We sell online, mostly to people buying their first proper drone for holidays. I want us to do a folding GPS camera quadcopter with its own two-stick controller and a built-in screen, so nobody needs a phone. Plan on 60,000 sets a year. It will retail around $230, so I need the boxed set landed at about $85.

The aircraft has to be under 250 g ready to fly, because of the registration rules. Folded, with the propellers still on, it should fit a space of 180 x 155 x 65 mm. The controller, with any aerials folded, gets 170 x 140 x 50 mm. I want at least 23 minutes of hover and lift of at least twice its weight, so a breeze doesn't carry it off. The camera shoots 4K and tilts from level to straight down in flight, without propeller shake in the picture. The screen needs a visible picture at least 80 mm wide, and clips go onto a microSD card (11 mm wide) that you can take out of the controller. It comes home by itself on a weak battery or a lost link. It's for dry weather only, up to 40 °C.

Returns are what hurt us. The boxed set has to survive parcel handling, so say 1 m drops in its carton. A broken propeller or arm should be a screwdriver job, not a new aircraft. The flight battery comes out by hand, mustn't go in upside down, and has to pass the UN 38.3 transport tests. Both the battery and the controller charge from ordinary USB-C cables, with plug grips up to 12.35 x 6.5 mm. How it's made and who makes it is up to you.

# The design

## What 250 g and a small parcel ask for

At 248 g the aircraft weighs 2.43 N, so each rotor lifts 0.61 N in hover and must reach 1.2 N. The other load cases are the motors' twist on the arms, a knock on an open arm, and drops in the carton.

The mass budget is battery 82 g, frame and covers 49, motors 36, arms 28, boards 21, camera 11, blades 9, and screws, wires and pads 12. That makes 248 g. On paper two grams are left, but full wiring, board copper and paint overrun them, so every later choice is also a choice about mass.

## Layout choices

| Question | Taken | Weighed against it |
|---|---|---|
| Fitting 180 x 155 mm | Arms fold; rotors are 127 mm across | Fixed arms with one-piece propellers leave 77 mm rotors (155 / 2). Hover power rises roughly as 127 / 77, 1.6 times, and hover time fails |
| How the arms fold | All four turn about upright pins, at two heights | One pair folding down about slanted axes needs a second kind of hinge; here all four share pin, cam and spring |
| Camera | One tilt axis on soft mounts | Three driven axes need two more drives, about 4 g at 2 g each, and cost more |
| Battery | Two cells in series, 7.6 V | One cell doubles the 16 A peak and gives four times the heat in the same wires |

## Two storeys of arms

The rear arms' undersides lie 7 mm above the ground and the front arms' at 33.4 mm. A folded rear rotor's blades reach up to about 30.6 mm, so the front arm passes over them. The rear pair must fold first.

Open, the motors stand about 176 mm apart across and 146 mm lengthwise. That leaves about 18.5 mm between the front and rear discs.

Each arm turns 116° between moulded stops. A spring presses a face cam into grooves in the body's lug. The grooves lie 4° past each stop, so the cam keeps pushing the arm against its stop and takes up the play. At full lift the moment at the hinge is 1.4 N x 73 mm = 102 N mm. If the 2.5 mm pin took all of it, the stress would be 32 x 102 / (π x 2.5³) = 67 MPa, which is low for steel. A knock can fold the arm past its cam; one against the stop isn't worked out, and the lug needs that sum before release.

## What each axis needs and gets

| Axis | Needs | Gets |
|---|---|---|
| Rotor | 5.6 mN m at 7,900 rpm in hover | Size 1404 motor driving directly: 8 rated, 13 peak; two 2 x 5 x 2.5 ball bearings |
| Arm hinge | Holds 13 mN m of motor twist | About 48 mN m from the cam before friction, an estimate to be tested |
| Camera tilt | 1.5 mN m, even with all 11 g at 14 mm from the axis | 250:1 servo: 10 rated, 25 peak; plain journals |
| Aerial hinge | Holds its own few grams | Friction of a squeezed O-ring |

## Keeping shake out of the picture

The camera hangs in a cradle on four hollow silicone dampers, each about 0.25 N/mm. With 11 g on them the upright resonance is √(1000 / 0.011) / (2π) = 48 Hz. The rotors turn at 132 Hz in hover. The servo sits inside the camera and turns it about a keyed coupler. The other journal is hollow and slit, so the leads go in sideways with their plugs on.

## Power and wires

Two 2,200 mAh cells hold 16.7 Wh. Hover takes 33 W, so 85 % of the charge gives 26 minutes. The 16 A peak is shared by two 12 A fuses and by two 10 A connector blades per pole. The pack slides in from the tail on ramped rails. An off-centre rib stops it if it is upside down, and a moulded tongue latches it.

Three motor wires and two lamp wires run inside each arm, round the spring's boss and into one keyed plug on the flight board. The plus and minus leads in the pack lie against each other, so their fields largely cancel at the compass.

## A controller that folds flat

The two aerials are 68 mm apart and reach 50 mm from their hinges, so folded inward they overlap. Their mounts therefore stand at 22 and 16.5 mm, and the left paddle goes under the right one. A stock 4.3 inch display avoids a custom panel.

## Materials and processes at 60,000 sets

At this volume moulds pay for themselves, and each moulding can carry its own bosses, stops, ribs and latch. In return, walls stay thin and even (1.0 to 1.2 mm in most of the aircraft, 1.6 mm in the controller), and most faces taper 0.6 to 1° along the draw.

| Pieces | Material | Process |
|---|---|---|
| Middle frame, belly cover, hinge caps, camera cradle | PC-ABS | Moulded; slides for the battery tunnel and the cradle's eyes |
| Top cover, controller shells, keys, stick domes and rings, camera halves, tilt journals | ABS | Moulded; slides for the lower shell's USB and card openings |
| Arms, arm covers with legs, blades, hinge retainers, aerial mounts | PA6-GF30 | Moulded; stiff at low mass |
| Battery case and lid | PC-ABS V0 | Moulded; flame retardant |
| Aerial paddles and lids | PC-ABS | Moulded |
| Hinge cams | Acetal | Moulded; slides well |
| Hinge springs | Stainless steel 304 | Coiled |
| Lenses, light guide | PC | Moulded |
| Dampers | Silicone | Pressed |
| Heat plate | Aluminium 5052-H32 | Stamped |
| Blade screws | Steel C10C | Cold headed, thread rolled |
| Stick tips | Aluminium 6061-T6 | Cold formed, tapped |
| Boards | FR4 | Etched, reflowed |

Motors, servo, camera, video and flow modules, cells, display, stick units, switches, connectors, hinge pins and most screws are bought. The boards' chips, USB-C receptacles and card socket are not drawn.

## Assembly and repair

1. Build each arm with its motor, wires and cover. The motor's three screws also clamp the leg.
2. Wire the flight board in the open belly, stack the rear hinges on their pins and screw on their caps.
3. Stack the front hinges in the frame and hang the camera.
4. Plug in the front arms while the belly is held 30 mm away, then close it.
5. Fit the heat plate, video module and satellite board, then the top cover, blades and battery.
6. Build the controller up from its lower shell; the stick tips go on last.

A blade is one screw, set with thread locker. For a front arm, the battery and top cover come off, the satellite board's and video module's leads are unplugged at their upper ends, and the belly comes off; then a retainer with two screws and one plug. The top cover's tail screws are reached through the empty battery tunnel.

## Check against the brief

| Target | Verdict |
|---|---|
| Aircraft under 250 g | Missed on present estimate: the budget says 248 g, but full wiring, board copper and paint bring it to about 255 ± 10 g. At worst about 15 g must come out: before the moulds are cut, walls about a fifth thinner must save 9 g of the frame and covers' 49, and mould filling and the carton drops then have to prove them. The model doesn't have these thinner walls yet and can't be released without them: the same 1.2 mm also sets the dampers' grip, the screw seats and the front arms' height, which have to be worked out again with it. Weigh the first article before labelling it; if it is still too heavy, 2,000 mAh cells save about 6 g more, which at worst leaves 250 g (265 - 9 - 6), so the arms' walls must then give some too |
| Folded 180 x 155 x 65 mm | Met: about 163 x 136 x 57 mm, blades on |
| Controller 170 x 140 x 50 mm | Met: 151 x 126 x 44.5 mm |
| 23 minutes of hover | To be tested; 26 estimated at 248 g (about 23.5 with 2,000 mAh cells), about 25 at 255 g |
| Lift twice the weight | To be tested; 4 x 1.4 / 2.43 = 2.3 estimated, 2.15 at 265 g |
| 4K, level to straight down | Tilt met, 0 to 90°. The module shoots 4K; whether clips cross the radio link to the card in 4K is to be tested |
| No shake in the picture | To be tested |
| Picture 80 mm wide | Met: 92.5 mm |
| microSD card out of the controller | Slot met, 11.8 mm for the 11 mm card; the socket behind it is not drawn, so taking the card out is to be tested |
| Comes home by itself | To be tested; satellite receiver and compass planned, firmware decides |
| Dry weather, 40 °C | To be tested; vented, not sealed |
| 1 m carton drops, UN 38.3 | To be tested; the carton has yet to be designed |
| Propeller or arm by screwdriver | Met, but a blade's screw needs a 1.5 mm hex driver; an arm needs a cross-head one and the body opened |
| Battery by hand, never upside down | Met: the rib stands 1.2 mm into the way of an upturned pack, which has 0.25 mm of play, and 6° on the latch lifts its barb 1.4 mm out of a 0.8 mm catch |
| USB-C grips | Met: 12.8 x 7 mm openings; the battery is taken out to charge, as the top cover hides its socket, and the controller's left aerial is swung out, as its folded paddle hangs 0.35 mm into a 6.5 mm grip's way. Charging itself is to be tested once the receptacles are drawn |
| $85 landed | Not costed: a maker must be chosen, and quote for parts, moulds, packing and freight. Shared hinge parts, one tilt axis, a stock display and thread-forming screws serve it |

These weak spots remain, the last two of them open:

- The two blades of a rotor lie in one plane, so the outer one sticks out when folded. It alone sets the 163 mm width.
- Fuses, but no switch, stand between the cells and the flight board. So the power cannot be switched off by accident in the air, but an emergency stop relies on firmware, and a hung flight processor can't carry it out. The flight board therefore needs a hardware watchdog, a few small parts of under 0.1 g together, which isn't in the design yet. The flight loop must keep pulsing it; after 0.1 s without a pulse it shuts off the gate drivers of all four motors, until the power button is pressed again. The aircraft then falls, and a loop that still runs, but wrongly, is not caught: for that the stop command needs its own line from the radio to the gate drivers, still to be designed.
- The dampers' stiffness is an estimate, and the resonance moves with it. Measure it before the moulds are released; if they are too stiff to keep out 132 Hz, their 0.5 mm wall must be thinned.

design.py (build123d, millimetres) builds the pieces and their assembly, and ends with product, the parts list, where each made piece names the folder of its shop programs. Its other words: bodies: what moves as one, the first standing still; joins: how the copies of a body hold; joints: a tree, each at 0 in the pose drawn; stops: copies that meet at the end of a range; followers: pushed along until they touch; springs: their two ends; cables: drawn only; order: each copy with the way it comes from, and how far; show: about six seconds of the product at work; beside: lies by the product; limbs: a latch, tab or flap that bends as part of its piece; yearly: how many are made in a year; spec: the ratings, loads, sizes and flows of such a product; drives: what moves each axis; tools: tool points with their payload; balances: it walks, flies, swims or balances. Part 1 of 3:

FILE: design.py
"""Folding GPS camera quadcopter with its screen controller. x right, y to the nose, z up; the rotor pattern is centred on the origin."""

import math
from functools import cache

from build123d import *


# ---- Mouldings and their screws
wall, thin_wall = 1.2, 1.0
draft = 1.0
deep_draft = 0.6                                   # tall bosses, the battery and its tunnel
boss_d, pilot_d, clear_d = 3.6, 1.35, 2.0          # for 1.7 mm thread-forming screws
cup_d, cup_bore = 5.9, 3.7                         # sunk screw heads
fit = 0.15                                         # play of a moulded hole on what enters it

# ---- Body: heights
belly_z, lug_z, lug_floor_z, cup_z = 4, 5, 6.8, 10
belly_seam, chin_z, cheek_z, roof_z, top_seam, skirt_z = 17, 32, 36, 42, 43, 45
deck_z = chin_z + wall
crown_rows = [(-60, 52), (-30, 52.8), (0, 53), (30, 52.6), (55, 50.8), (80, 46.4)]
crown_r = 145

# ---- Body: plans, right half from tail to nose as (x, y, corner radius)
waist, panel = 21, 17
mouth_y, tunnel_end_y, keel_end_y = -51, 22, 42
rim_plan = [(0, -57, 60), (14, -55.8, 8), (waist, -51.8, 4), (waist, 13.3, 18), (32, 29.5, 5), (31.2, 46, 80), (28.7, 62.3, 6), (16.5, 74.8, 14), (0, 77.3, 50)]
panel_plan = [(0, -50.6, 50), (11, -49.8, 8), (panel, -45, 6), (panel, 13.3, 5), (panel, 29.5, 2), (panel, 46, 4), (panel, 65, 4), (11, 71.5, 10), (0, 73, 36)]
band_plan = [(waist, mouth_y, 0), *rim_plan[3:]]
chin_plan = [(20.7, mouth_y, 0), (20.7, 13.5, 18), (31.7, 29.7, 5), (30.4, 45, 60), (25.8, 60.5, 6), (15, 72.6, 13), (0, 75, 46)]
keel_plan = [(20.45, mouth_y, 0), (20.45, keel_end_y, 5)]
belly_plan = [(20.35, mouth_y - 0.15, 1.5), (20.35, keel_end_y - 0.1, 5)]
lug_plan = [(20.5, -52.3, 0), (31.2, -44, 3), (33.6, -25, 5), (20.5, -14.8, 0)]
cap_top_z = 21.5
button_at, button_d, dish_d = (0, -0.5), 7.5, 11.5

# ---- Body: fixings and openings
nose_screw, nose_joint_z = (23, 53), 39
tail_screw, tail_pad_z = (8.5, -47.5), 43.5
belly_screws = [(14.5, 21), (15, -46)]              # the front pair also clamps the flight board
cap_screws = [(16, -28.5), (23.3, -46.1)]
flight_screws, flight_z, flight_t = [(10.2, -27)], 11.5, 1.0
flight_top, flight_holes = flight_z + flight_t, [belly_screws[0], *flight_screws]
satellite_screws, video_screws, shelf_z, satellite_t = [(12, -36.5), (12, 2.5)], [(10, 14), (10, 40)], 45, 0.8
plate_t, button_post_at, driver_hole_d = 0.5, (0, 3), 4.2
patch_at, patch_side, patch_t = (0, -21), 18, 2
flow_at, belly_lamp_at, plug_at = (0, -9), (0, -27), (0, 26.2)
plug_w, plug_l, plug_play, plug_pocket_z = 13, 5.4, 0.05, 19.5
wire_hole = (7.9, 17, 24.2, 33.5)
camera_hole, camera_lead_notch = (18.8, 48, 67.2), (-23.3, -18, 57.3, 61.3)     # the camera's tail swings through the hole and sways there on its dampers

# ---- Arms
arm_angle, fold_angle = 30, 116
hinge_x, front_hinge_y, rear_hinge_y = 26.5, 33.5, -36
arm_w, arm_h, arm_eave, arm_step, arm_wall = 11, 8.4, 6.4, 6.9, 1.1
pod_d, tip_reach, step_x = 18.6, 14, 13
hinge_gap = 0.2
front_arm = dict(reach=73, offset=3, z=deck_z + hinge_gap)
rear_arm = dict(reach=71.5, offset=1.5, z=lug_floor_z + hinge_gap)
seat_z, motor_base_d, motor_pcd, motor_holes = 7.4, 16, 10, (0, 120, 240)
arm_screw_x, arm_boss_z, lamp_x, rest_x, motor_screw_z = 19, 3, 38, 50, 5.3
leg_turn, foot_x, foot_d, foot_t = 60, 2.9, 4, 1                                # each leg lies fore and aft between two motor screws
root_end, root_cores = 13.5, [((7.8, 3), 1.8), ((10.9, -2.4), 2.4)]
lens_l, lens_w = 14, 3.6

# ---- Arm hinges: a spring presses a face cam into grooves in the lug
pin_d, pin_l, pin_depth, pin_play = 2.5, 12, 1.8, 0.1
cam_d, cam_t, cam_z, key_w, key_h, ridge_h = 8.8, 1.2, 0, 3, 2.7, 0.8
ridge_rs, ridge_halves = (2.2, 4), (22, 6)         # inner and outer end; half the angle at its root and at its crest
detent_lead = 4                                    # each groove lies so far past its stop, so the cam presses the arm against it
spring_d, spring_wire, spring_coils, spring_free = 4.4, 0.7, 4, 7.7
spring_l = arm_h - wall - cam_t - cam_z
pin_top = pin_l - pin_depth - hinge_gap - arm_h + 0.1
wire_entry, wire_exit, wire_r = 28, -152, 3.8       # the cam's key lies beside the wires' way in
retainer_r, retainer_spread, retainer_aim, retainer_t = 10, 62.5, 162.5, 1.6
retainer_z = front_arm["z"] + arm_h                # the spring holds each arm up against its retainer or cap
cap_z = rear_arm["z"] + arm_h

# ---- Rotors
bell_d, motor_h, blade_pivot, blade_l = 17.5, 11.2, 5.5, 58
eye_d, eye_h, eye_floor, shoulder_d, blade_head_d, blade_head_h, blade_thread_l = 6.6, 3, 1.7, 3, 4.5, 1.3, 2.8
# distance from the pivot, leading edge, trailing edge, pitch angle, thickness
blade_rows = [(2, 2.2, -2.2, 2, 2.2), (5.5, 4.2, -4.2, 13, 2), (9.5, 5.2, -6, 19, 1.7), (14.5, 5.7, -7.2, 21, 1.5), (20.5, 5.8, -8, 20, 1.3), (27.5, 5.7, -8.3, 17, 1.2),
              (34.5, 5.4, -8, 14.5, 1.2), (41.5, 4.9, -7.1, 12.5, 1.1), (47, 4.3, -6, 11, 1.1), (53, 3.5, -4.3, 10, 1), (blade_l, 2.5, -2.5, 9, 1)]
blade_mid_z, blade_rise, blade_play = 1.7, 0.9, 0.12
trailing_edge_t, trailing_wall, trailing_taper = 0.3, 0.8, 1.5      # a section keeps the nylon's least wall until it runs out to its edge
blade_swing, blade_stowed = (-108, 137.5), 125      # back against the bell, ahead against the other blade

# ---- Camera
tilt_y, tilt_z = 59, 20.5
camera_w, camera_h, camera_front, camera_back, camera_wall = 30, 19, 11, 13.5, thin_wall
trunnion_d, trunnion_flange_d, fork_x, fork_t, fork_r, glue_play = 5.6, 10, 15.3, 2, 6.5, fit
cradle_z, dampers = 37.8, [(17.5, 45.5), (7, 69.6)]
cradle_sway = 1.5                                  # room round the video module's bosses
damper_d, damper_wall, damper_bulge_r, damper_neck_d, damper_mouth_d = 7.3, 0.5, 2.3, 2.8, 5.2
camera_screws, lead_slit = [(11.7, -6.4), (-11.7, 6.4)], 1.8
servo_box, servo_end_x, coupler_seat_x = (-5.2, 9.8, -12, 4, 4.1), 14.8, 16.6

tunnel_half, tunnel_z0, tunnel_z1 = 19.1, 18.1, 40.9
battery_z0, battery_seam, battery_z1, battery_wall = 19.1, 37, 39.9, 1.0
battery_plan = [(0, -57.8, 60), (14, -56.6, 8), (20.4, -52.8, 1), (20.4, -51.2, 0), (18.85, -51.2, 0), (18.1, 21.7, 2)]
tail_lens_plan, tail_lens_z = [(0, -59.6, 45), (15, -57.4, 0), (15, -54.6, 0), (0, -56.6, 50)], 33
battery_screws = [(12.3, 18), (11.5, -53)]
battery_board_y, battery_board_z, battery_board_w, battery_board_h, battery_board_t = -48.6, 22.3, 33, 16.4, 0.8
battery_board_leg = (-15.1, -8.5, -2.1)            # reaches down to the main leads, which run straight under the cells
cell_w, cell_l, cell_t, cell_y, cell_pad_t = 32, 60, 8, -16, 1.5
cell_z = battery_z1 - battery_wall - 2 * cell_t
tab_x, tab_w, tab_t, tab_l, tab_slot = 11.5, 5, 0.2, 4.2, (5.4, 0.6)
cushion_box, cushion_t, thermistor_at = (-6, 10, -28, -2), 4, (9, -38)
rail_x, rail_ramp, nose_chamfer = 15.6, 3.5, 0.7
index_x, index_w, index_h, index_y = 13.2, 1.2, 1.2, -46    # an off-centre rib stops a pack that is upside down
grip_z0, grip_z1, grip_end_y, grip_ribs, grip_x = 24.5, 37.5, -43, (-49.6, -47.4, -45.2), 20.6
latch_w, latch_t, latch_root_y, latch_tip_y, latch_angle, latch_pad_h = 14, 1.3, -33, -54.7, 6, 4.2
barb_w, barb_y, barb_h = 8.4, -47.5, 1.8
usb_w, usb_h, usb_plug_w, usb_plug_h = 9.4, 3.7, 12.8, 7     # room for a USB Type-C receptacle, and for its plug's 12.35 x 6.5 grip

# ---- Controller, about its own middle
controller_at = (250.5, -27.7, 0)
case_plan = [(61.5, -55.3, 4), (72, -45, 20), (76, -29, 25), (69, 50.5, 4), (47, 55.2, 40)]
face_plan = [(60, -54.2, 4), (66.8, -43.5, 20), (70.3, -29, 25), (65, 50.3, 3), (47, 54.2, 40)]
bezel_box = (-61, 61, -53, 17.2)
case_wall, back_z, case_seam, face_z, bezel_z = 1.6, 5, 21, 29, 30.2
grip_plan = [(41, -48, 7), (61, -48, 8), (69, -28, 20), (66, 14, 8), (45, 14, 8)]
bulge_plan = [(27.3, 50, 0), (27.3, 56, 0), (0, 58.2, 200)]
window_w, window_h, window_y = 92.5, 56, -15.8
stick_at, well_d, stick_tip_d = (44.6, 32.8), 26.7, 7
round_keys, round_key_d, key_dish_d = [(22.3, 42.2), (60, 42.4)], 7, 11.5
square_key_x, square_key_ys, square_key_side = 52, (-8.3, -20.9), 7.2
square_key_reach = 4                                                            # their switches stand outboard of the display
display_w, display_h, display_t, display_drop = 105.5, 67.2, 2.9, 2.4
pane_t, pane_ledge, display_rib_x, display_rib_ys = 2, 1, 36.1, (-47, 4)
display_pad_t, display_pad_gap = 1, 0.7
card_at, card_w = (69, 12), 11                                                  # mouth of the socket for a microSD card
power_key_at, power_key_l, power_key_w = (0, 28), 16.5, 8
lamp_pitch, lamp_y, lamp_d = 4.6, 39.2, 1.5
sound_slots = [(-24.1, 21.3), (-20.7, 21.3)]
shoulder_key_x, shoulder_key_w = 54.8, 12
antenna_x, antenna_y, antenna_w, antenna_l, antenna_t = 34, 64.8, 12.5, 49.9, 5
key_board_z, key_board_t = 10.4, 1.6
key_board_top = key_board_z + key_board_t
pivot_h, dome_r, stick_angle, stick_turns = 6.5, 13, 25, (180, -90)
display_z = face_z - case_wall
switch_h, key_travel, plunger_d, key_flange = 14, 0.25, 3.5, 0.6
key_socket, key_lift = 2, 0.6                                                   # a key's flange stays so far under the shell
shoulder_switch_y, shoulder_axis_h, side_switch_h, power_switch_h = 46.8, 3.5, 6, 5
case_screws, case_joint_z = [(antenna_x, 47.5), (56, -40)], 19
key_board_screws = [(52, 2), (52, -29.5), (60.5, 29), (11, 46), (27, 13)]
receiver_screws, receiver_y, controller_cell_y = [(30, -5)], -5, -33.5
antenna_zs, platform_t, foot_h = (22, 16.5), 4, 3                               # the left paddle folds under the right one
spigot_d, hub_d, ring_cord, ring_gap, flange_d = 5, 8.2, 1.5, 1.2, 8            # a squeezed O-ring holds each paddle

# ---- Solder holes and sockets that the leads end on
arm_sockets = [((11.8, 31.8), 90), ((9.8, -36.3), 0)]       # front and rear on the right: the middle, and the way that the leads leave
arm_socket_w, arm_socket_l, arm_socket_h, way_pitch = 11, 5.2, 1.8, 1.7
flight_sockets = dict(satellite=(0, 31.9), video=(4, 37.2), servo=(-3.6, 37.2), flow=(0, -20), aerial=(11.5, 11))
satellite_socket = (11.5, -5.8)
tab_spots = [(side * tab_x, cell_z + (k + 0.5) * cell_t - battery_board_z) for side in (-1, 1) for k in (0, 1)]    # minus, plus, and the two middle tabs
pack_holes = {"P+": (-10.3, -0.4), "P-": (-13.3, -0.4), "LAMP": (-7.3, 1.3), "NTC": (9.8, 1.3), "NTC_GND": (8.2, 1.3)}
video_aerial, receiver_aerial = (-11.3, 27), (-27, 7)
key_sockets = dict(cell=(-16, 13.5), receiver=(8, 12), aerial=(23.3, 35))


# ---- Shapes that mouldings are built from

def slope(angle):
    return math.tan(math.radians(angle))


def polar(r, angle, about=(0, 0)):
    return about[0] + r * math.cos(math.radians(angle)), about[1] + r * math.sin(math.radians(angle))


def pairs(*points):
    """Each point on the right and on the left."""
    return [(side * x, y) for x, y in points for side in (1, -1)]


def both(half):
    """The whole plan from its right half."""
    return [*half, *((-x, y, r) for x, y, r in reversed(half) if x)]


def flipped(corners, side):
    return corners if side > 0 else [(-x, y, r) for x, y, r in reversed(corners)]


def rect(x0, x1, y0, y1, r=0):
    (x0, x1), (y0, y1) = sorted((x0, x1)), sorted((y0, y1))
    return [(x0, y0, r), (x1, y0, r), (x1, y1, r), (x0, y1, r)]


def outline(corners, z=0.0, inset=0.0):
    """Lines and arcs round anticlockwise corners (x, y, radius), moved in by inset. z may be a function of x and y."""
    lift = lambda p: Vector(p.X, p.Y, z(p.X, p.Y) if callable(z) else z)
    bends = []
    for before, (x, y, r), after in zip(corners[-1:] + corners[:-1], corners, corners[1:] + corners[:1]):
        u, v = (Vector(x, y) - Vector(*before[:2])).normalized(), (Vector(*after[:2]) - Vector(x, y)).normalized()
        turn = math.atan2(u.cross(v).Z, u.dot(v))
        inward = Vector(-u.Y - v.Y, u.X + v.X).normalized()
        p = Vector(x, y) + inward * (inset / math.cos(turn / 2))
        if not r:
            bends.append([lift(p)])
        elif abs(turn) < 1e-6:
            bends.append([lift(p - u * r), lift(p + v * r)])
        else:
            radius = max(r - math.copysign(1, turn) * inset, 0.3)
            back = radius * math.tan(abs(turn) / 2)
            bends.append([lift(p - u * back), lift(p + inward * math.copysign(radius / math.cos(turn / 2) - radius, turn)), lift(p + v * back)])
    edges = []
    for bend, following in zip(bends, bends[1:] + bends[:1]):
        if len(bend) > 1:
            edges.append(Edge.make_three_point_arc(*bend) if len(bend) == 3 else Edge.make_line(*bend))
        edges.append(Edge.make_line(bend[-1], following[0]))
    return Wire(edges)


def slab(corners, *levels):
    """A ruled loft through levels (z, inset), or (z, inset, corners) where the plan changes."""
    return Solid.make_loft([outline(level[2] if len(level) > 2 else corners, *level[:2]) for level in levels], ruled=True)


def drafted(corners, z0, z1, angle=draft, inset=0.0):
    """A plan at z0, narrowing toward z1."""
    return slab(corners, (z0, inset), (z1, inset + abs(z1 - z0) * slope(angle)))


def block(x0, x1, y0, y1, z0, z1, r=0, angle=0):
    return drafted(rect(x0, x1, y0, y1, r), z0, z1, angle)


def post(at, d, z0, z1, angle=draft):
    """A round boss or core pin from z0 to its tip at z1, where it is d across."""
    base, height = Plane((*at, z0), z_dir=(0, 0, z1 - z0)), abs(z1 - z0)
    return Solid.make_cone(d / 2 + height * slope(angle), d / 2, height, base) if angle else Solid.make_cylinder(d / 2, height, base)


def bore(at, d, z0, z1):
    return post(at, d, z0, z1, 0)


def turned(*profile, at=(0, 0)):
    """A profile of (r, z) revolved about a vertical axis."""
    return Pos(*at) * Solid.revolve(Face(Wire.make_polygon([(r, 0, z) for r, z in profile])), 360, Axis.Z)


def pilot(at, z0, z1, d=pilot_d):
    """A blind hole for a thread-forming screw, with a lead-in at its mouth z0."""
    way = math.copysign(1, z1 - z0)
    return turned((0, z0 - way), (d / 2 + 0.2, z0 - way), (d / 2 + 0.2, z0), (d / 2, z0 + 0.3 * way), (d / 2, z1), (0, z1), at=at)


def cut(*tools):
    add(list(tools), mode=Mode.SUBTRACT)


along_x = Plane.YZ                                 # local x, y, z lie along y, z, x
along_y = Plane((0, 0, 0), x_dir=(1, 0, 0), z_dir=(0, 1, 0))   # local x, y, z lie along x, -z, y


# ---- Body

def crown_height(x, y):
    """The top of the back: a smooth ridge line, crowned across."""
    ridge = sum(z * math.prod((y - v) / (u - v) for v, _ in crown_rows if v != u) for u, z in crown_rows)
    return ridge - x * x / (2 * crown_r)


@cache
def cover_body(t=0.0):
    """The top cover as a solid, t under its skin: central panel, shoulder facets and a skirt."""
    crease = lambda x, y: crown_height(x, y) + 0.3 - 0.85 * t
    facets = slab(both(rim_plan), (top_seam - t, t), (skirt_z - 0.6 * t, t + 0.07), (crease, 0.62 * t + 0.1, both(panel_plan)), (58, 0.62 * t + 0.3, both(panel_plan)))
    sections = []
    for y in range(-60, 81, 14):
        left, top, right = (Vector(x, y, crown_height(x, y) - t) for x in (-36, 0, 36))
        sections.append(Wire([Edge.make_three_point_arc(left, top, right), *Wire.make_polygon([right, (36, y, 62), (-36, y, 62), left], close=False).edges()]))
    return facets.cut(Solid.make_loft(sections))


@cache
def make_top_cover():
    top = crown_height(*button_at)
    with BuildPart() as part:
        add(cover_body())
        cut(cover_body(thin_wall))
        # locating lips at the nose and along the waist
        lip = slab(both(rim_plan), (top_seam - 0.8, wall + 0.2), (top_seam + 0.1, wall + 0.15), (top_seam + 0.6, 0.7), (50, 0.7))
        lip -= drafted(both(rim_plan), top_seam - 1, 51, inset=wall + 1.15)
        lip &= cover_body(wall / 3).fuse(block(-40, 40, -60, 80, 35, top_seam))
        add([lip & block(-40, 40, y0, y1, 51, 41, angle=draft) for y0, y1 in ((-43, 6), (57, 80))])
        # screw bosses
        for spot, z in ((nose_screw, nose_joint_z), (tail_screw, tail_pad_z)):
            for at in pairs(spot):
                add(post(at, boss_d, 54, z) & cover_body(wall / 2).fuse(block(-40, 40, -60, 60, 35, top_seam)))
                cut(pilot(at, z, z + 4.6))
        # dish round the power button
        add(turned((0, top - 0.6), (dish_d / 2 + 1, top - 0.9), (dish_d / 2 + 0.9, top - 1.5), (button_d / 2 + 1.3, top - 1.9), (0, top - 1.9), at=button_at))
        cut(turned((0, top + 1), (dish_d / 2 + 2, top + 1), (button_d / 2 + 0.25, top - 1), (button_d / 2 + 0.25, top - 3), (0, top - 3), at=button_at))
    return part.part


def hinge_at(side, front):
    return side * hinge_x, front_hinge_y if front else rear_hinge_y


def arm_heading(side, front, fold=0):
    """The way an arm points, in degrees from +x."""
    return 90 - side * (90 - (arm_angle - fold) * (1 if front else -1))


def arm_hand(side, front):
    """1 for the arms that are drawn as they are, -1 for their mirror images."""
    return side if front else -side


def arm_sweep(side, front, z0, z1, reach=30):
    """The room that an arm passes through; its two straight sides are the stops."""
    first, last = sorted(arm_heading(side, front, fold) for fold in (0, fold_angle))
    hinge, half = hinge_at(side, front), arm_w / 2 + 0.02
    near_first, near_last = polar(half, first - 90, hinge), polar(half, last + 90, hinge)
    corners = [near_first, polar(reach, first, near_first), polar(reach * 1.5, (first + last) / 2, hinge), polar(reach, last, near_last), near_last]
    return slab([(x, y, 0) for x, y in corners], (z0, 0), (z1, -abs(z1 - z0) * slope(deep_draft)))


def detent_ridges(z, grow=0.0):
    """The cam's two ridges, hanging from z, with radial flanks; lengthened, they are the lug's grooves."""
    def sector(half, inset):
        inner, outer = ridge_rs[0] + inset, ridge_rs[1] - inset
        return [(way * r * slope(half), r, 0) for r, way in ((inner, 1), (outer, 1), (outer, -1), (inner, -1))]

    ridge = slab(sector(ridge_halves[0], -grow), (z, 0), (z - ridge_h, 0, sector(ridge_halves[1], 0.1 - grow)))
    return [ridge, Rot(0, 0, 180) * ridge]


def hinge_seat(side, front, z):
    """Tools for a lug's floor at z: the hole that the pin is pressed into, and grooves for open and for folded."""
    hinge = hinge_at(side, front)
    grooves = [Location((*hinge, 0), arm_heading(side, front, fold) + arm_hand(side, front) * wire_entry) * ridge for fold in (-detent_lead, fold_angle + detent_lead) for ridge in detent_ridges(z, 0.25)]
    return [pilot(hinge, z, z - pin_depth, pin_d), *grooves]


def retainer_screws(side):
    return [polar(retainer_r, 90 - side * (90 - retainer_aim - way * retainer_spread), hinge_at(side, True)) for way in (1, -1)]


def tunnel(extra=0.0, start=mouth_y - 2):
    """The battery's tunnel, tapered for its slide."""
    taper = lambda y: (y - mouth_y) * slope(deep_draft) - extra
    return along_y * slab(rect(-tunnel_half, tunnel_half, -tunnel_z1, -tunnel_z0, 0.9), (start, taper(start)), (tunnel_end_y + extra, taper(tunnel_end_y + extra)))


def screw_pockets(start=mouth_y - 2):
    """Room above the battery for the heads of the top cover's tail screws."""
    return [along_y * block(x - 2.3, x + 2.3, -tail_pad_z + wall + 0.05, -39, start, y + 2.3, angle=deep_draft) for x, y in pairs(tail_screw)]


def grip_notches(start=mouth_y - 2):
    """Thumb and finger reach the battery's ribs through both walls of the tunnel."""
    side_view = [(start, grip_z0 - 0.3, 0), (grip_end_y, grip_z0, 2.5), (grip_end_y, grip_z1, 2.5), (start, grip_z1 + 0.3, 0)]
    return [along_x * slab(side_view, (side * 17, 0), (side * 24, 0)) for side in (1, -1)]


def rail(x, root, crest, start, ramp, width=wall):
    """A rib along the tunnel from its floor or roof, with a ramp at the mouth."""
    sunk = root + math.copysign(0.3, root - crest)
    side_view = [(start, sunk), (start, root), (start + ramp, crest), (tunnel_end_y + 0.5, crest), (tunnel_end_y + 0.5, sunk)]
    return Solid.extrude(Face(Wire.make_polygon([(x - width / 2, y, z) for y, z in side_view])), (width, 0, 0))


floor_vents = [(x - 3.4, x + 3.4, y, y + 11) for x in (-8.2, 0, 8.2) for y in (-36, -23, -10, 3)]
roof_vents = [*((x - 3, x + 3, y, y + 10) for x in (-8, 0, 8) for y in (-34, -22, -10)), (-7, 7, 6, 20)]


@cache
def make_middle_frame():
    bulkhead_y = tunnel_end_y + 1.3
    with BuildPart() as part:
        # the wide band with shoulders and nose, and the narrow keel under it
        add(slab(both(band_plan), (top_seam, 0), (cheek_z, 0.13, [(x, max(y, mouth_y - 0.13), r) for x, y, r in both(band_plan)]), (chin_z, 0, both(chin_plan))))
        add(slab(both(keel_plan), (chin_z, 0), (belly_seam, 0, both([(20.2, mouth_y, 0), (20.2, keel_end_y - 0.25, 5)]))))
        # rooms: above the roof, in the nose, and under the deck
        inside = slab(both(band_plan), (top_seam + 1, wall), (cheek_z + 0.4, wall + 0.13), (deck_z, 0.75, both(chin_plan)))
        cut(inside & block(-40, 40, -60, 90, roof_z, 50).fuse(block(-40, 40, bulkhead_y, 90, roof_z + 1, 30, angle=deep_draft)))
        cut(block(-19.1, 19.1, bulkhead_y, keel_end_y - 1.35, belly_seam - 1, chin_z, 3, deep_draft))
        for side in (1, -1):
            add(slab(flipped([(19.3, tunnel_end_y, 0), (23, tunnel_end_y, 0), (23, 26.4, 0), (19.3, 26.4, 0)], side), (deck_z - 0.5, 0), (retainer_z, 0.1)))
            add([post(at, boss_d - 0.2, deck_z - 0.5, retainer_z) for at in retainer_screws(side)])
            # two webs tie the forward post to the stop and to the nose, and a rib carries the hinge's boss
            x, y = retainer_screws(1)[1]
            web = lambda end: rect(side * (x - 0.8), side * (x + 0.6), y, end)
            add([block(side * x, side * 30.4, y - 0.7, y + 0.7, deck_z - 0.5, retainer_z, angle=deep_draft),
                 slab(web(nose_screw[1] - 1.5), (deck_z - 0.5, 0), (nose_joint_z - 0.4, 0.07), (retainer_z, 0.11, web(y + 3))),
                 block(side * 19.8, side * hinge_x, front_hinge_y - 3.6, front_hinge_y + 3.6, chin_z + 0.3, chin_z - 1.4, angle=draft)])
            cut(arm_sweep(side, True, deck_z, top_seam + 1))
            add(turned((0, deck_z - 0.5), (5, deck_z - 0.5), (5, chin_z - 0.2), (4.2, chin_z - 1.4), (0, chin_z - 1.4), at=hinge_at(side, True)))
            cut(*hinge_seat(side, True, deck_z), *(pilot(at, retainer_z, retainer_z - 4.2) for at in retainer_screws(side)))
        # battery tunnel with its ramped rails, index rib, finger notches, vents and latch window
        add([block(x - 3.5, x + 3.5, mouth_y + wall + 0.1, y + 3.5, roof_z - 0.5, tail_pad_z, angle=draft) for x, y in pairs(tail_screw)])
        cut(tunnel(), *screw_pockets(), *grip_notches())
        add([rail(x, root, crest, mouth_y + 0.3, rail_ramp) for x in (-rail_x, rail_x) for root, crest in ((tunnel_z0, battery_z0 - 0.1), (tunnel_z1, battery_z1 + 0.15))])
        add(rail(index_x, tunnel_z0, battery_z0 + index_h, index_y, 0.1, index_w))
        cut(*(block(*vent, belly_seam - 1, battery_z0, 1, draft) for vent in floor_vents))
        cut(*(block(*vent, roof_z + 1, battery_z1, 1, draft) for vent in roof_vents))
        cut(block(-barb_w / 2 - 0.8, barb_w / 2 + 0.8, barb_y - fit, barb_y + 4.2, belly_seam - 1, battery_z0))
        # a pocket under the deck holds the battery plug between the bulkhead and a back wall; only its blades pass the window
        pocket = rect(-plug_w / 2 - fit, plug_w / 2 + fit, bulkhead_y, plug_at[1] + plug_l / 2 + plug_play)
        widened = lambda by: rect(pocket[0][0] - by, pocket[1][0] + by, bulkhead_y - 0.1, pocket[2][1] + by)
        cheeks = slab(widened(wall), (plug_pocket_z, 0), (chin_z + 0.3, 0, widened(wall + 0.14)))
        add(cheeks - slab(widened(0.5), (plug_pocket_z, 0), (plug_pocket_z + 1.2, 0, widened(0.06)), (chin_z + 0.3, 0, widened(-0.06))))
        cut(block(-5.7, 5.7, tunnel_end_y - 0.5, bulkhead_y + 1, belly_seam - 1, 25.5, angle=draft), block(-5.7, 5.7, 16.9, tunnel_end_y, belly_seam - 1, battery_z0 + 0.1))
        for at in pairs(tail_screw):
            cut(bore(at, driver_hole_d, belly_seam - 1, battery_z0), bore(at, clear_d, roof_z - 1, tail_pad_z + 1))
        # bosses for the boards and both covers
        for at in pairs(*satellite_screws, *video_screws):
            add(post(at, boss_d, (roof_z if at[1] < tunnel_end_y else deck_z) - 0.3, shelf_z))
            cut(pilot(at, shelf_z, battery_z1 + 0.3 if at[1] < 10 else shelf_z - 4.2))
        add(post(button_post_at, 2.6, roof_z - 0.3, shelf_z))      # takes the thumb's push on the power button
        for spot, z in zip(belly_screws, (flight_top, cup_z)):
            for at in pairs(spot):
                add(post(at, boss_d - 0.2, belly_seam + 0.3, z))
                cut(pilot(at, z, z + 4.9))
        for at in pairs(nose_screw):
            add(post(at, cup_d, deck_z - 0.3, nose_joint_z))
            cut(post(at, cup_bore, chin_z - 1, nose_joint_z - wall), bore(at, clear_d, chin_z, nose_joint_z + 1))
        # openings for the wires, the camera and its dampers
        cut(*(block(side * wire_hole[0], side * wire_hole[1], *wire_hole[2:], chin_z - 0.5, deck_z + 0.5, 2) for side in (1, -1)))
        cut(block(-camera_hole[0], camera_hole[0], *camera_hole[1:], chin_z - 0.5, deck_z + 0.5, 2), block(*camera_lead_notch, chin_z - 0.5, deck_z + 0.5, 0.8))
        cut(*(bore(at, damper_neck_d, chin_z - 0.5, deck_z + 0.5) for at in pairs(*dampers)))
    return part.part


belly_vents = [(x, y) for x in (-10, -6, -2, 2, 6, 10) for y in (8, 20) if abs(x) < 8 or y < 10] + [(x, y) for x in (-10, 10) for y in (-4, -16)]


@cache
def make_belly_cover():
    rise = (belly_seam - lug_floor_z) * slope(draft)
    with BuildPart() as part:
        add(slab(both(belly_plan), (belly_z, 2.8), (lug_floor_z, 0), (belly_seam, rise)))
        for side in (1, -1):
            lug = flipped([(17, -50.5, 0), (19.5, -52.3, 0), *lug_plan[:3], (17, -12, 0)], side)
            add(slab(lug, (lug_z, 0.9), (lug_floor_z - 0.8, 0.03), (lug_floor_z, 0)))
            # the tower behind the arm and the rib ahead of it are its two stops
            back = flipped([(19.3, -51, 0), lug_plan[0], (31, -44.2, 0), (29.9, -42.9, 0), (19.3, -42.9, 0)], side)
            stops = drafted(back, lug_floor_z, cap_z, deep_draft, 0.05).fuse(block(side * 19.5, side * 22.8, -24.3, -22.3, lug_floor_z, cap_z, angle=deep_draft))
            add(stops - arm_sweep(side, False, lug_floor_z - 1, belly_seam))
            add(turned((0, lug_z + 0.5), (4.8, lug_z + 0.5), (4.8, lug_z - 0.1), (4.2, lug_floor_z - 2.6), (0, lug_floor_z - 2.6), at=hinge_at(side, False)))
        cut(slab(both(belly_plan), (belly_z + wall, 3.3), (lug_floor_z + 0.5, 1.45), (belly_seam + 1, 1.25)))
        for side in (1, -1):
            cut(slab(rect(side * 18, side * 21, -42.8, -24.6), (lug_floor_z + 0.5, 0), (belly_seam + 1, -0.2)), *hinge_seat(side, False, lug_floor_z))
        # cups for its own screws; sockets that take the caps' bosses and their side loads; a driver's way to the top cover's tail screws
        add([post(at, cup_d - 0.2, belly_z + wall - 0.1, cup_z) for at in pairs(*belly_screws)])
        add([post(at, boss_d, belly_z + wall - 0.1, flight_z) for at in pairs(*flight_holes)])      # the flight board lies on these
        cut(*(pilot(at, flight_z, flight_z - 4.6) for at in pairs(*flight_screws)))
        for x, y in pairs(cap_screws[0]):
            side = math.copysign(1, x)
            add([post((x, y), cup_d, belly_z + wall - 0.1, cap_z - fit, deep_draft), block(x + side * 1.9, side * 19.9, y + 1, -24, lug_floor_z - 0.6, cap_z - fit, angle=deep_draft)])
        cut(*(post(at, boss_d + fit, cap_z + 1, cup_z, deep_draft) for at in pairs(*cap_screws)), *(bore(at, driver_hole_d, belly_z - 1, lug_floor_z + 1) for at in pairs(tail_screw)))
        for at in pairs(*belly_screws, *cap_screws):
            cut(post(at, cup_bore, belly_z - 1, cup_z - wall), bore(at, clear_d, belly_z, flight_top))
        # pegs that locate it in the frame's front room
        add([block(side * 17.8, side * 19.6, 26.5, 31.5, lug_floor_z - 0.6, belly_seam, angle=deep_draft) for side in (1, -1)])
        add([block(side * 17.95, side * 18.98, 26.7, 31.3, belly_seam - 0.1, belly_seam + 1.2) for side in (1, -1)])
        # vents between shallow ribs, and windows for the flow sensor and the landing lamp
        ribs = [(0, 0, 28), *((side * x, y0, y1) for x, y0, y1 in ((4, 0, 28), (8, -22, 28), (12, -22, 14)) for side in (1, -1))]
        add([block(x - 0.5, x + 0.5, y0, y1, belly_z + 0.1, belly_z - 0.6, angle=10) for x, y0, y1 in ribs])
        cut(*(block(x - 0.7, x + 0.7, y - 4.5, y + 4.5, belly_z - 1, belly_z + wall + 0.5) for x, y in belly_vents))
        add(post(flow_at, 9.5, belly_z + 0.1, belly_z - 0.6, 20))
        cut(bore(flow_at, 6.4, belly_z - 1, belly_z + wall + 0.5), Pos(*belly_lamp_at, belly_z) * lens_window())
    return part.part


def hinge_cap(side):
    """The lid of a rear lug: it holds the top of the pin and takes the spring's thrust."""
    with BuildPart() as part:
        add(slab(lug_plan, (cap_z, 0), (cap_top_z - 1.4, 0.08), (cap_top_z, 1.4)))
        cut(slab(lug_plan, (cap_z - 1, 1.05), (cap_top_z - 1.9, 1.2), (cap_top_z - wall, 1.9)) - post(cap_screws[1], 5.4, cap_top_z, cap_z - 2))
        add(post(hinge_at(1, False), 7.6, cap_top_z - 0.6, cap_z))
        cut(pilot(hinge_at(1, False), cap_z, cap_z + pin_top, pin_d + pin_play), post(hinge_at(1, False), 1.3, cap_z, cap_z + 4.6))
        x, y = cap_screws[0]
        add(block(x - 2.8, lug_plan[0][0] + 0.6, y - 3.2, y + 3.2, cap_z, belly_seam - fit, 1.5))   # tab under the frame
        add([post(at, boss_d, cap_z + 0.3, cup_z, deep_draft) for at in cap_screws])
        cut(pilot(cap_screws[0], cup_z, cup_z + 4.6), pilot(cap_screws[1], cup_z, cup_z + 8))
        if side < 0:
            mirror(about=Plane.YZ, mode=Mode.REPLACE)
    return part.part


def make_right_hinge_cap():
    return hinge_cap(1)


def make_left_hinge_cap():
    return hinge_cap(-1)


def make_hinge_retainer():
    """Bridges a front knuckle and holds the top of its pin."""
    screws = [polar(retainer_r, way * retainer_spread) for way in (1, -1)]
    with BuildPart() as part:
        with BuildSketch():
            Circle(3.8)
            with Locations(*screws):
                Circle(2.1)
            make_hull()
            with Locations(*screws):
                Circle(clear_d / 2, mode=Mode.SUBTRACT)
        extrude(amount=retainer_t)
        add(post((0, 0), 4.8, retainer_t - 0.1, pin_top + 0.9, 10))
        cut(pilot((0, 0), 0, pin_top, pin_d + pin_play))
    return part.part


def round_cap(d, height, socket, flange):
    """A key that sits on a switch's plunger, whose end is z = 0; a flange keeps it under the shell."""
    rim = d / 2 + key_flange
    with BuildPart() as part:
        add(turned((0, -socket), (rim, -socket), (rim, flange - socket), (d / 2, flange - socket), (d / 2 - 0.05, height - 0.6), (d / 2 - 0.7, height), (0, height)))
        cut(plunger_socket(socket, height))
    return part.part


def plunger_socket(depth, height=0.0):
    """A slip fit on the plunger, cored on above its seat in a tall key."""
    socket = pilot((0, 0), -depth, 0, plunger_d + fit)
    return socket.fuse(post((0, 0), 2, -0.5, height - 1.6)) if height > 3 else socket


def make_power_button():
    return round_cap(button_d, 1.9, 1, 0.8)


# ---- Arms: x along the arm from its pin, +y the side that faces outward when folded

def arm_plan(arm):
    reach, offset, half = arm["reach"], arm["offset"], arm_w / 2
    return [(0, -half + 0.3, 0), (6, -half, 0), (reach + 2, -half, 0), (reach + tip_reach, offset - 3.3, 2), (reach + tip_reach, offset + 2.7, 2),
            (reach + 3, offset + 8, 0), (reach - 5, offset + 7.2, 0), (reach - 13, half, 10), (6, half, 0), (0, half - 0.3, 0)]


def arm_roof(arm, t=0.0):
    """What lies above an arm's top, t under its skin: two facets meet in a ridge, with a low step at the root."""
    half, fall = arm_w / 2, (arm_h - arm_eave) / (arm_w / 2 - 0.5)
    gable = [(-16, arm_eave - 0.6 - t), (-half - 1.5, arm_eave - 0.6 - t), (-0.5, arm_h - t), (0.5, arm_h - t), (half + 1.5, arm_h - t - fall * (half + 1)), (16, arm_eave - 0.6 - t), (16, 14), (-16, 14)]
    ridge = along_x * slab([(y, z, 0) for y, z in gable], (-1, 0), (arm["reach"] + 20, 0))
    chevron = [(-1, -8, 0), (step_x + 4 + t, -8, 0), (step_x + t, 0, 0), (step_x + 1 + t, 8, 0), (-1, 8, 0)]
    return [ridge, slab(chevron, (arm_step - t, 0), (arm_h + 1, -2.5))]


def arm_body(arm, t=0.0):
    """An arm's beam and motor pod as a solid, t under its skin."""
    motor = (arm["reach"], arm["offset"])
    beam = drafted(arm_plan(arm), -t, arm_h + 0.5, inset=t).cut(*arm_roof(arm, t * 1.15))
    if t:
        beam -= post(motor, motor_base_d + 2.4 * t, arm_h + 1, seat_z - wall * t / arm_wall)
    return beam.fuse(post(motor, pod_d - 0.3 - 2 * t, -t, seat_z - wall * t / arm_wall if t else arm_h))


def wire_slot():
    return Rot(0, 0, wire_exit) * block(3.8, 6.5, -1.7, 1.7, -1, 6.6, angle=draft)


def arm_shell(arm, hand):
    motor = (arm["reach"], arm["offset"])
    with BuildPart() as part:
        add(arm_body(arm))
        # knuckle: a cup round the spring's boss, and a cored root that bears on both stops, with ways for the cam's key and the wires
        add(post((0, 0), arm_w - 0.3, 0, arm_h))
        root = block(-2, root_end, -8, 8, arm_h, wall + fit, angle=draft).fuse(post((0, 0), arm_w + 0.1, arm_h, -2), block(-2, 6.6, -8, 8, arm_h, -2, angle=draft))
        cut(arm_body(arm, arm_wall) - root, post((0, 0), arm_w - 2.25, -1, arm_h - wall), *(post(at, d, 0, 5.4) for at, d in root_cores))
        add(post((0, 0), 6.35, arm_h - 0.5, 2.1, deep_draft))
        cut(post((0, 0), spring_d + 0.25, 0, arm_h - wall, deep_draft), post((0, 0), spring_d + 0.3, 2, 2.4, 40), pilot((0, 0), arm_h - wall, arm_h + 1, pin_d + pin_play))
        ways = block(3.8, arm_w / 2 + 0.45, -key_w / 2 - 0.1, key_w / 2 + 0.1, -1, key_h + 1, angle=deep_draft), block(0.7, root_end + 0.6, -wire_r - 0.75, -wire_r + 0.6, -1, 5.55, angle=deep_draft)
        cut(wire_slot(), *(Rot(0, 0, wire_entry) * way for way in ways))
        # motor cup with holes for its screws, shaft and leads
        cut(post(motor, motor_base_d + 0.2, arm_h + 1, seat_z), bore(motor, 5, 3, arm_h))
        cut(*(bore(at, clear_d - 0.1, 3, arm_h) for at in motor_screws(arm)))
        cut(block(motor[0] - 7.7, motor[0] - 4.6, motor[1] - 2, motor[1] + 2, 3, arm_h, 0.8))
        # the cover's boss, and a post that it rests on
        add([post((arm_screw_x, 0), boss_d, arm_h - 1, arm_boss_z), post((rest_x, 0), 1.6, arm_h - 1, wall + fit)])
        cut(pilot((arm_screw_x, 0), arm_boss_z, arm_h - 0.9))
        if hand < 0:
            mirror(about=Plane.XZ, mode=Mode.REPLACE)
    return part.part


def lens_window():
    return block(-(lens_l + fit) / 2, (lens_l + fit) / 2, -(lens_w + fit) / 2, (lens_w + fit) / 2, -1, wall + 0.5, 1.5)


def motor_screws(arm):
    return [polar(motor_pcd / 2, angle, (arm["reach"], arm["offset"])) for angle in motor_holes]


def arm_cover(arm, hand):
    """Closes the wire channel from below and carries the leg, which the motor's three screws clamp to its seat."""
    motor, inset, sole = (arm["reach"], arm["offset"]), arm_wall + 0.2, foot_t - arm["z"]
    leg_top, leg_foot = rect(foot_x - 4.5, foot_x + 4.5, -2.4, 2.4, 2), rect(foot_x - 2.3, foot_x + 2.3, -2.05, 2.05, 1.8)
    leg = Location((*motor, 0), leg_turn)
    with BuildPart() as part:
        add([drafted(arm_plan(arm), 0, wall, 0, inset), bore(motor, pod_d - 2 * inset, 0, wall)])
        cut(block(-2, 6.8, -8, 8, -1, 2))
        add(leg * slab(leg_top, (0.1, 0), (sole, 0, leg_foot)))
        cut(leg * slab(leg_top, (wall + 0.5, 1.1), (max(sole + wall, -20), 1.1, leg_foot)))
        for spots, top, seat in (([(arm_screw_x, 0)], arm_boss_z, arm_boss_z - 1.1), (motor_screws(arm), seat_z - wall, motor_screw_z)):
            for at in spots:
                add(post(at, cup_d - 0.5, 0.5, top, deep_draft))
                cut(post(at, cup_bore - 0.2, -1, seat, deep_draft), bore(at, clear_d - 0.1, 0, top + 1))
        cut(Pos(lamp_x, 0) * lens_window())
        if hand < 0:
            mirror(about=Plane.XZ, mode=Mode.REPLACE)
    return part.part


def make_front_right_arm():
    return arm_shell(front_arm, 1)


def make_front_left_arm():
    return arm_shell(front_arm, -1)


def make_rear_right_arm():
    return arm_shell(rear_arm, -1)


def make_rear_left_arm():
    return arm_shell(rear_arm, 1)


def make_front_right_arm_cover():
    return arm_cover(front_arm, 1)


def make_front_left_arm_cover():
    return arm_cover(front_arm, -1)


def make_rear_right_arm_cover():
    return arm_cover(rear_arm, -1)


def make_rear_left_arm_cover():
    return arm_cover(rear_arm, 1)


def make_lamp_lens():
    with BuildPart() as part:
        add(block(-lens_l / 2, lens_l / 2, -lens_w / 2, lens_w / 2, wall, 0, 1.5))
        add(block(-lens_l / 2 - 1, lens_l / 2 + 1, -lens_w / 2 - 1, lens_w / 2 + 1, wall, wall + 1, 1.5))
    return part.part


def make_hinge_cam():
    """Slides on the pin. Its ridges set it for the arm, whose keyway finds the tapered key before the spring bears."""
    key_x0, key_x1 = cam_d / 2 + 0.1, arm_w / 2 + 0.2
    with BuildPart() as part:
        with BuildSketch():
            Circle(cam_d / 2)
            Rectangle(key_x1, key_w, align=(Align.MIN, Align.CENTER))
        extrude(amount=cam_t)
        add(detent_ridges(0))
        add(slab(rect(key_x0, key_x1, -key_w / 2, key_w / 2), (cam_t, 0), (key_h, 0, rect(key_x0 + 0.05, key_x1 - 0.25, -key_w / 2 + 0.7, key_w / 2 - 0.7))))
        cut(pilot((0, 0), 0, cam_t, pin_d + pin_play))
    return part.part


def make_hinge_spring():
    with BuildPart() as part:
        with BuildSketch():
            Circle(spring_d / 2)
            Circle(spring_d / 2 - spring_wire, mode=Mode.SUBTRACT)
        extrude(amount=spring_l)
    return part.part


# ---- Rotors

chord_stations = (0, 0.03, 0.07, 0.13, 0.25, 0.5, 0.7, 0.85, 0.95, 1)      # from the trailing to the leading edge


def aerofoil(s):
    """The thickness of a NACA four-digit section at s chords behind its nose, as a share of the greatest."""
    return 2.969 * math.sqrt(s) - 1.26 * s - 3.516 * s ** 2 + 2.843 * s ** 3 - 1.036 * s ** 4


def blade_line(row, lift):
    """Points across a cambered section from its trailing edge to its round nose: lift 1 the top, -1 the underside, 0 the mean line."""
    x, lead, trail, angle, thick = row
    edge = max(trailing_wall, thick - 0.25 * x)      # it thickens into the eye
    points = []
    for f in chord_stations:
        y = trail + f * (lead - trail)
        camber = min(0.045, 0.004 * x) * (lead - trail) * 4 * f * (1 - f)
        run_out = (trailing_wall - trailing_edge_t) * max(0, 1 - (y - trail) / trailing_taper) ** 2
        depth = (thick - 0.3 * edge) * aerofoil(1 - f) + edge * (1 - f) - run_out
        points.append(Vector(x, y, blade_mid_z + blade_rise * (1 - math.exp((2 - x) / 6)) + y * slope(angle) + camber + lift * depth / 2))
    return points


def blade(hand):
    """hand 1 lifts when it turns anticlockwise from above."""
    sections = []
    for row in blade_rows:
        over, under = blade_line(row, 1), blade_line(row, -1)
        spacing = [1 - math.sqrt(1 - f) for f in chord_stations]      # closes up toward the nose, which it rounds
        faces = [Edge.make_spline(side, tangents=[(side[1] - side[0]) / spacing[1], Vector(0, 0, -lift * 1.48 * row[4])], parameters=spacing, scale=False) for side, lift in ((over, 1), (under, -1))]
        sections.append(Wire([*faces, Edge.make_line(under[0], over[0])]))
    with BuildPart() as part:
        add(Solid.make_loft(sections))
        add(bore((0, 0), eye_d, 0, eye_h))
        cut(bore((0, 0), shoulder_d + blade_play, -1, eye_h), bore((0, 0), blade_head_d + 0.3, eye_floor, eye_h + 1))
        if hand < 0:
            mirror(about=Plane.XZ, mode=Mode.REPLACE)
    return part.part


def make_anticlockwise_blade():
    return blade(1)


def make_clockwise_blade():
    return blade(-1)


blade_shoulder_l, blade_socket_af, blade_socket_depth = eye_floor + blade_play, 1.5, 1.1
blade_screw_profile = [(0, -blade_thread_l), (0.75, -blade_thread_l), (1, -blade_thread_l + 0.25), (1, -0.4), (0.87, -0.4), (0.87, 0), (shoulder_d / 2, 0), (shoulder_d / 2, blade_shoulder_l),
                       (blade_head_d / 2, blade_shoulder_l), (blade_head_d / 2, blade_shoulder_l + blade_head_h - 0.4), (blade_head_d / 2 - 0.5, blade_shoulder_l + blade_head_h), (0, blade_shoulder_l + blade_head_h)]


def make_blade_screw():
    """M2 shoulder screw, set with thread locker; its shoulder stands on z = 0."""
    with BuildPart() as part:
        add(turned(*blade_screw_profile))
        with BuildSketch(Plane.XY.offset(blade_shoulder_l + blade_head_h)):
            RegularPolygon(blade_socket_af / 2, 6, major_radius=False)
        extrude(amount=-blade_socket_depth, mode=Mode.SUBTRACT)
    return part.part


# The bought 1404 outrunner for folding drones: nine slots, twelve poles
motor_base_t, bearing_zs, bearing_w, core_z0, core_z1, bell_roof_z, thread_relief = 2.2, (0.8, 5.1), 2.5, 3.7, 7.2, 8.4, 0.8


def make_motor_base():
    with BuildPart() as part:
        add(turned((2.5, 0), (motor_base_d / 2, 0), (motor_base_d / 2, motor_base_t), (3.1, motor_base_t), (3.1, 7.6), (2.5, 7.6), (2.5, 5.1), (2.1, 5.1), (2.1, 3.3), (2.5, 3.3)))
        with PolarLocations(motor_pcd / 2, 3):
            Hole(0.8)
        with BuildSketch():
            with PolarLocations(6, 3, start_angle=60):
                RectangleRounded(2.6, 4, 0.8)
        extrude(amount=motor_base_t, mode=Mode.SUBTRACT)
    return part.part


def make_motor_core():
    with BuildPart() as part:
        with BuildSketch(Plane.XY.offset(core_z0)):
            Circle(7)
            Circle(6.4, mode=Mode.SUBTRACT)
            with PolarLocations(6.7, 9, start_angle=20):
                Rectangle(1.2, 1.1, mode=Mode.SUBTRACT)
            with PolarLocations(5, 9):
                Rectangle(3.2, 1.2)
            Circle(3.8)
            Circle(3.1, mode=Mode.SUBTRACT)
        extrude(amount=core_z1 - core_z0)
    return part.part


def make_motor_winding():
    with BuildPart() as part:
        coil = along_x * slab(rect(-1.3, 1.3, core_z0 - 0.9, core_z1 + 0.9, 1.1), (3.95, 0), (6.1, 0, rect(-1.8, 1.8, core_z0 - 0.9, core_z1 + 0.9, 1.1)))
        with PolarLocations(0, 9):
            add(coil - block(3, 7, -0.6, 0.6, core_z0, core_z1))
        add(turned((4.2, core_z0 - 1.2), (5, core_z0 - 1.2), (5, core_z0 - 0.5), (4.2, core_z0 - 0.5)))
    return part.part


def make_motor_bearing():
    """2 x 5 x 2.5, shielded."""
    with BuildPart() as part:
        add(turned((1, 0), (1.4, 0), (1.4, 0.15), (2.1, 0.15), (2.1, 0), (2.5, 0), (2.5, bearing_w), (2.1, bearing_w), (2.1, bearing_w - 0.15), (1.4, bearing_w - 0.15), (1.4, bearing_w), (1, bearing_w)))
    return part.part


def make_motor_bell():
    """With its shaft and the clip under the lower bearing."""
    r = bell_d / 2
    with BuildPart() as part:
        add(turned((0, 0.1), (1, 0.1), (1, 0.35), (1.6, 0.35), (1.6, 0.75), (0.98, 0.75), (0.98, 7.65), (1.4, 7.65), (1.4, bell_roof_z), (r - 0.5, bell_roof_z), (r - 0.5, 2.7), (r, 2.7),
                   (r, motor_h - 1), (r - 0.8, motor_h), (1.2, motor_h), (1, motor_h - 0.2), (0, motor_h - 0.2)))
        with BuildSketch(Plane.XY.offset(bell_roof_z)) as windows:
            Circle(r - 1.2)
            Rectangle(bell_d, 4, mode=Mode.SUBTRACT)
            Rectangle(1.8, bell_d, mode=Mode.SUBTRACT)
            fillet(windows.vertices(), 0.7)
        extrude(amount=motor_h, mode=Mode.SUBTRACT)
        for at in pairs((blade_pivot, 0)):
            cut(bore(at, 2, bell_roof_z, motor_h), bore(at, 2.2, motor_h - thread_relief, motor_h))
    return part.part


def make_motor_magnets():
    with BuildPart() as part:
        with BuildSketch(Plane.XY.offset(core_z0 - 0.3)):
            Circle(bell_d / 2 - 0.5)
            Circle(7.25, mode=Mode.SUBTRACT)
            with PolarLocations(7.5, 12):
                Rectangle(1, 0.8, mode=Mode.SUBTRACT)
        extrude(amount=core_z1 - core_z0 + 0.6)
    return part.part

# ---- Camera, about its tilt axis with the lens toward +y

camera_plan = rect(-camera_w / 2, camera_w / 2, -camera_h / 2, camera_h / 2, 4)
lens_d, sensor_side, sensor_y = 8, 12, 5


def camera_front_body(t=0.0):
    return along_y * slab(camera_plan, (-t, t), (camera_front - 2 - 0.4 * t, t + 0.17), (camera_front - t, 2 + 0.4 * t))


def camera_back_body(t=0.0):
    tail = rect(-camera_w / 2 + 1.2 + 0.3 * t, camera_w / 2 - 1.2 - 0.3 * t, -6, 6, 2)
    return along_y * slab(camera_plan, (t, t), (-7.5 + 0.3 * t, t + 0.15), (-camera_back + t, 0.6 * t, tail))


def trunnion_holes():
    return [along_x * bore((0, 0), trunnion_d + 0.2, side * (camera_w / 2 - 2), side * (camera_w / 2 + 1)) for side in (1, -1)]


def make_camera_front():
    with BuildPart() as part:
        add(camera_front_body())
        cut(camera_front_body(camera_wall))
        add(along_y * turned((0, camera_front - 0.5), (7, camera_front - 0.5), (6.9, camera_front + 2.6), (6.3, camera_front + 3.2), (0, camera_front + 3.2)))
        cut(along_y * turned((0, camera_front - 2), (5.8, camera_front - 2), (5.7, camera_front + 1.6), ((lens_d + fit) / 2, camera_front + 1.6), ((lens_d + fit) / 2, camera_front + 2.6), (5.4, camera_front + 3.3), (0, camera_front + 3.3)))
        # posts for the sensor board's corners, and tongues that locate the back
        add([along_y * post((x, z), 2.2, camera_front - 0.5, sensor_y + 1) for x in (-6.2, 6.2) for z in (-5.2, 5.2)])
        for way in (1, -1):
            add(along_y * block(-8, 8, way * (camera_h / 2 - 0.6), way * (camera_h / 2 - camera_wall - 1.4), camera_front - 0.8, 0, angle=draft) & camera_front_body(camera_wall / 2))
            add(along_y * block(-7.7, 7.7, way * (camera_h / 2 - camera_wall - 0.1), way * (camera_h / 2 - camera_wall - 1.2), 0.1, -1.2))
        # bosses in two corners for the back's screws
        for x, z in camera_screws:
            corner = block(x, math.copysign(camera_w / 2, x), z, math.copysign(camera_h / 2, z), 0, camera_front, angle=draft)
            add((along_y * post((x, z), boss_d, camera_front, 0).fuse(corner)) & camera_front_body(camera_wall / 2))
            cut(along_y * pilot((x, z), 0, 4.6))
        cut(*trunnion_holes())
    return part.part


def camera_screw_notches():
    """Each screw's well opens to its corner where the tail begins to taper."""
    return [along_y * block(x - math.copysign(0.6, x), 2 * x, z - math.copysign(0.6, z), 2 * z, -camera_back - 1, -7, angle=draft) for x, z in camera_screws]


def make_camera_back():
    x0, x1, y0, _, half = servo_box
    with BuildPart() as part:
        add(camera_back_body())
        cut(camera_back_body(camera_wall))
        # a nest of ribs for the servo
        ribs = [along_y * block(x - 0.65, x + 0.65, way * (half + fit / 2), way * 9.4, -camera_back, -1.5, angle=deep_draft) for x in (x0 + 2.5, x1 - 3.5) for way in (1, -1)]
        ribs += [along_y * block(x, x + 1.2, -2.5, 2.5, -camera_back, y0 + 5, angle=deep_draft) for x in (x0 - 1.2 - fit / 2, x1 + fit / 2)]
        ribs += [along_y * block(x0 + 1, x1 - 1, -0.6, 0.6, -camera_back, y0)]
        cups = [along_y * post(at, cup_d - 0.7, -camera_back, 0, deep_draft) for at in camera_screws]
        add([rib & camera_back_body(camera_wall / 2) for rib in ribs + cups])
        cut(*(along_y * tool for at in camera_screws for tool in (post(at, cup_bore - 0.35, -camera_back - 1, -wall, deep_draft), bore(at, clear_d, -2, 1))))
        cut(*camera_screw_notches())
        cut(*trunnion_holes())
    return part.part


def keyed(x0, x1, play=0.0):
    """A round section with a flat on top, along x."""
    return along_x * bore((0, 0), trunnion_d + 0.8 + play, x0, x1) - block(x0 - 1, x1 + 1, -5, 5, trunnion_d / 2 + play / 2, 6)


def make_camera_cradle():
    """A plate on four dampers, with a fork for the camera; about the tilt axis. The leads are laid into its left eye through a slit."""
    z = cradle_z - tilt_z
    (rear_x, rear_y), (front_x, front_y) = ((x, y - tilt_y) for x, y in dampers)
    edge, rim = fork_x + fork_t + 0.3, damper_mouth_d / 2 + 1.3
    plan = [(rear_x + rim, rear_y - rim + 0.3, 3.4), (rear_x + rim, rear_y + rim - 1.2, 2), (edge, -fork_r - 1, 1), (edge, fork_r + 0.6, 1), (front_x + 2.6, front_y + rim, 4)]
    with BuildPart() as part:
        add(slab(both(plan), (z, 0), (z + wall, 0)))
        cut(block(-12, 12, -9.5, 4.5, z - 1, z + 2, 2), *(bore((x, y - tilt_y), damper_mouth_d, z - 1, z + 2) for x, y in pairs(*dampers)))
        # two reliefs in its rear edge keep it off the frame's bosses, so that only the dampers carry it
        cut(*(bore((x, y - tilt_y), boss_d + 2 * cradle_sway, z - 1, z + 2) for x, y in pairs(video_screws[1])))
        for side in (1, -1):
            prong = along_x * slab([(-fork_r + 0.4, -fork_r + 0.4, fork_r - 0.5), (fork_r - 0.4, -fork_r + 0.4, fork_r - 0.5), (fork_r, z + 0.5, 0), (-fork_r, z + 0.5, 0)], (side * (fork_x - 1), 0), (side * edge, 0))
            add(prong & block(side * (fork_x - 0.17), side * (fork_x + fork_t + 0.17), -9, 9, z + 0.5, -fork_r, angle=0.55))
        cut(keyed(fork_x - 1, edge, glue_play), along_x * bore((0, 0), trunnion_d + glue_play, -edge, -fork_x + 1))
        cut(block(-edge - 1, -fork_x + 1, -lead_slit / 2 - 0.1, lead_slit / 2 + 0.1, -fork_r - 1, 0, angle=deep_draft))
    return part.part


def make_tilt_coupler():
    """Keys the servo's output to the cradle, and is the camera's right journal."""
    face = fork_x + fork_t + 0.05
    with BuildPart() as part:
        add([along_x * turned((0, 12), (trunnion_d / 2 - 0.3, 12), (trunnion_d / 2, 12.3), (trunnion_d / 2, face), (0, face)), keyed(fork_x, face)])
        add(along_x * turned((0, face), (trunnion_flange_d / 2, face), (trunnion_flange_d / 2, face + 0.8), (trunnion_flange_d / 2 - 0.5, face + 1.3), (0, face + 1.3)))
        cut(along_x * slab(rect(-1.25, 1.25, -1.25, 1.25, 0.5), (11, 0), (servo_end_x, 0)), along_x * bore((0, 0), 1.8, 14, face), along_x * bore((0, 0), 3.5, coupler_seat_x, face + 2))
    return part.part


def make_hollow_trunnion():
    """The camera's left journal. It is slit, so it goes sideways over the leads, and their plugs need not pass its bore."""
    face = fork_x + fork_t + 0.05
    with BuildPart() as part:
        add(along_x * turned((1.8, -13), (trunnion_d / 2 - 0.1, -13), (trunnion_d / 2, -13.4), (trunnion_d / 2, -face), (trunnion_flange_d / 2, -face), (trunnion_flange_d / 2, -face - 0.8),
                             (trunnion_flange_d / 2 - 0.5, -face - 1.3), (2.5, -face - 1.3), (1.85, -face - 0.6)))
        cut(along_x * block(-trunnion_flange_d, 0, -lead_slit / 2, lead_slit / 2, -face - 2, -12, angle=deep_draft))
    return part.part


def make_damper():
    """A hollow ball of 30 Shore A, about 0.25 N/mm; z = 0 is the top of the deck. A blunt pin in its mouth pushes its closed end through the deck."""
    neck, mouth, gap, foot_r = damper_neck_d / 2, damper_mouth_d / 2, cradle_z - deck_z, 2.1
    outer, inner = damper_bulge_r, damper_bulge_r - damper_wall
    centre_r = damper_d / 2 - outer
    centre_z = math.sqrt(outer ** 2 - (foot_r - centre_r) ** 2)
    above = lambda radius, r: (r, centre_z + math.sqrt(radius ** 2 - (r - centre_r) ** 2))
    shoulder, throat, floor = above(outer, mouth + 0.1), above(inner, mouth - damper_wall), (centre_r, centre_z - inner)
    with BuildPart() as part:
        with BuildSketch(Plane.XZ):
            with BuildLine():
                Polyline(floor, (0, floor[1]), (0, -2 * wall), (1.3, -2 * wall), (foot_r, -wall), (neck, -wall), (neck, 0), (foot_r, 0))
                ThreePointArc((foot_r, 0), (centre_r + outer, centre_z), shoulder)
                Polyline(shoulder, (mouth + 0.7, gap - 0.3), (mouth + 0.7, gap), (mouth, gap), (mouth, gap + wall), (mouth + 0.7, gap + wall), (mouth + 0.7, gap + wall + 0.3),
                         (mouth, gap + 2 * wall), (throat[0], gap + 2 * wall), throat)
                ThreePointArc(throat, (centre_r + inner, centre_z), floor)
            make_face()
        revolve(axis=Axis.Z)
    return part.part
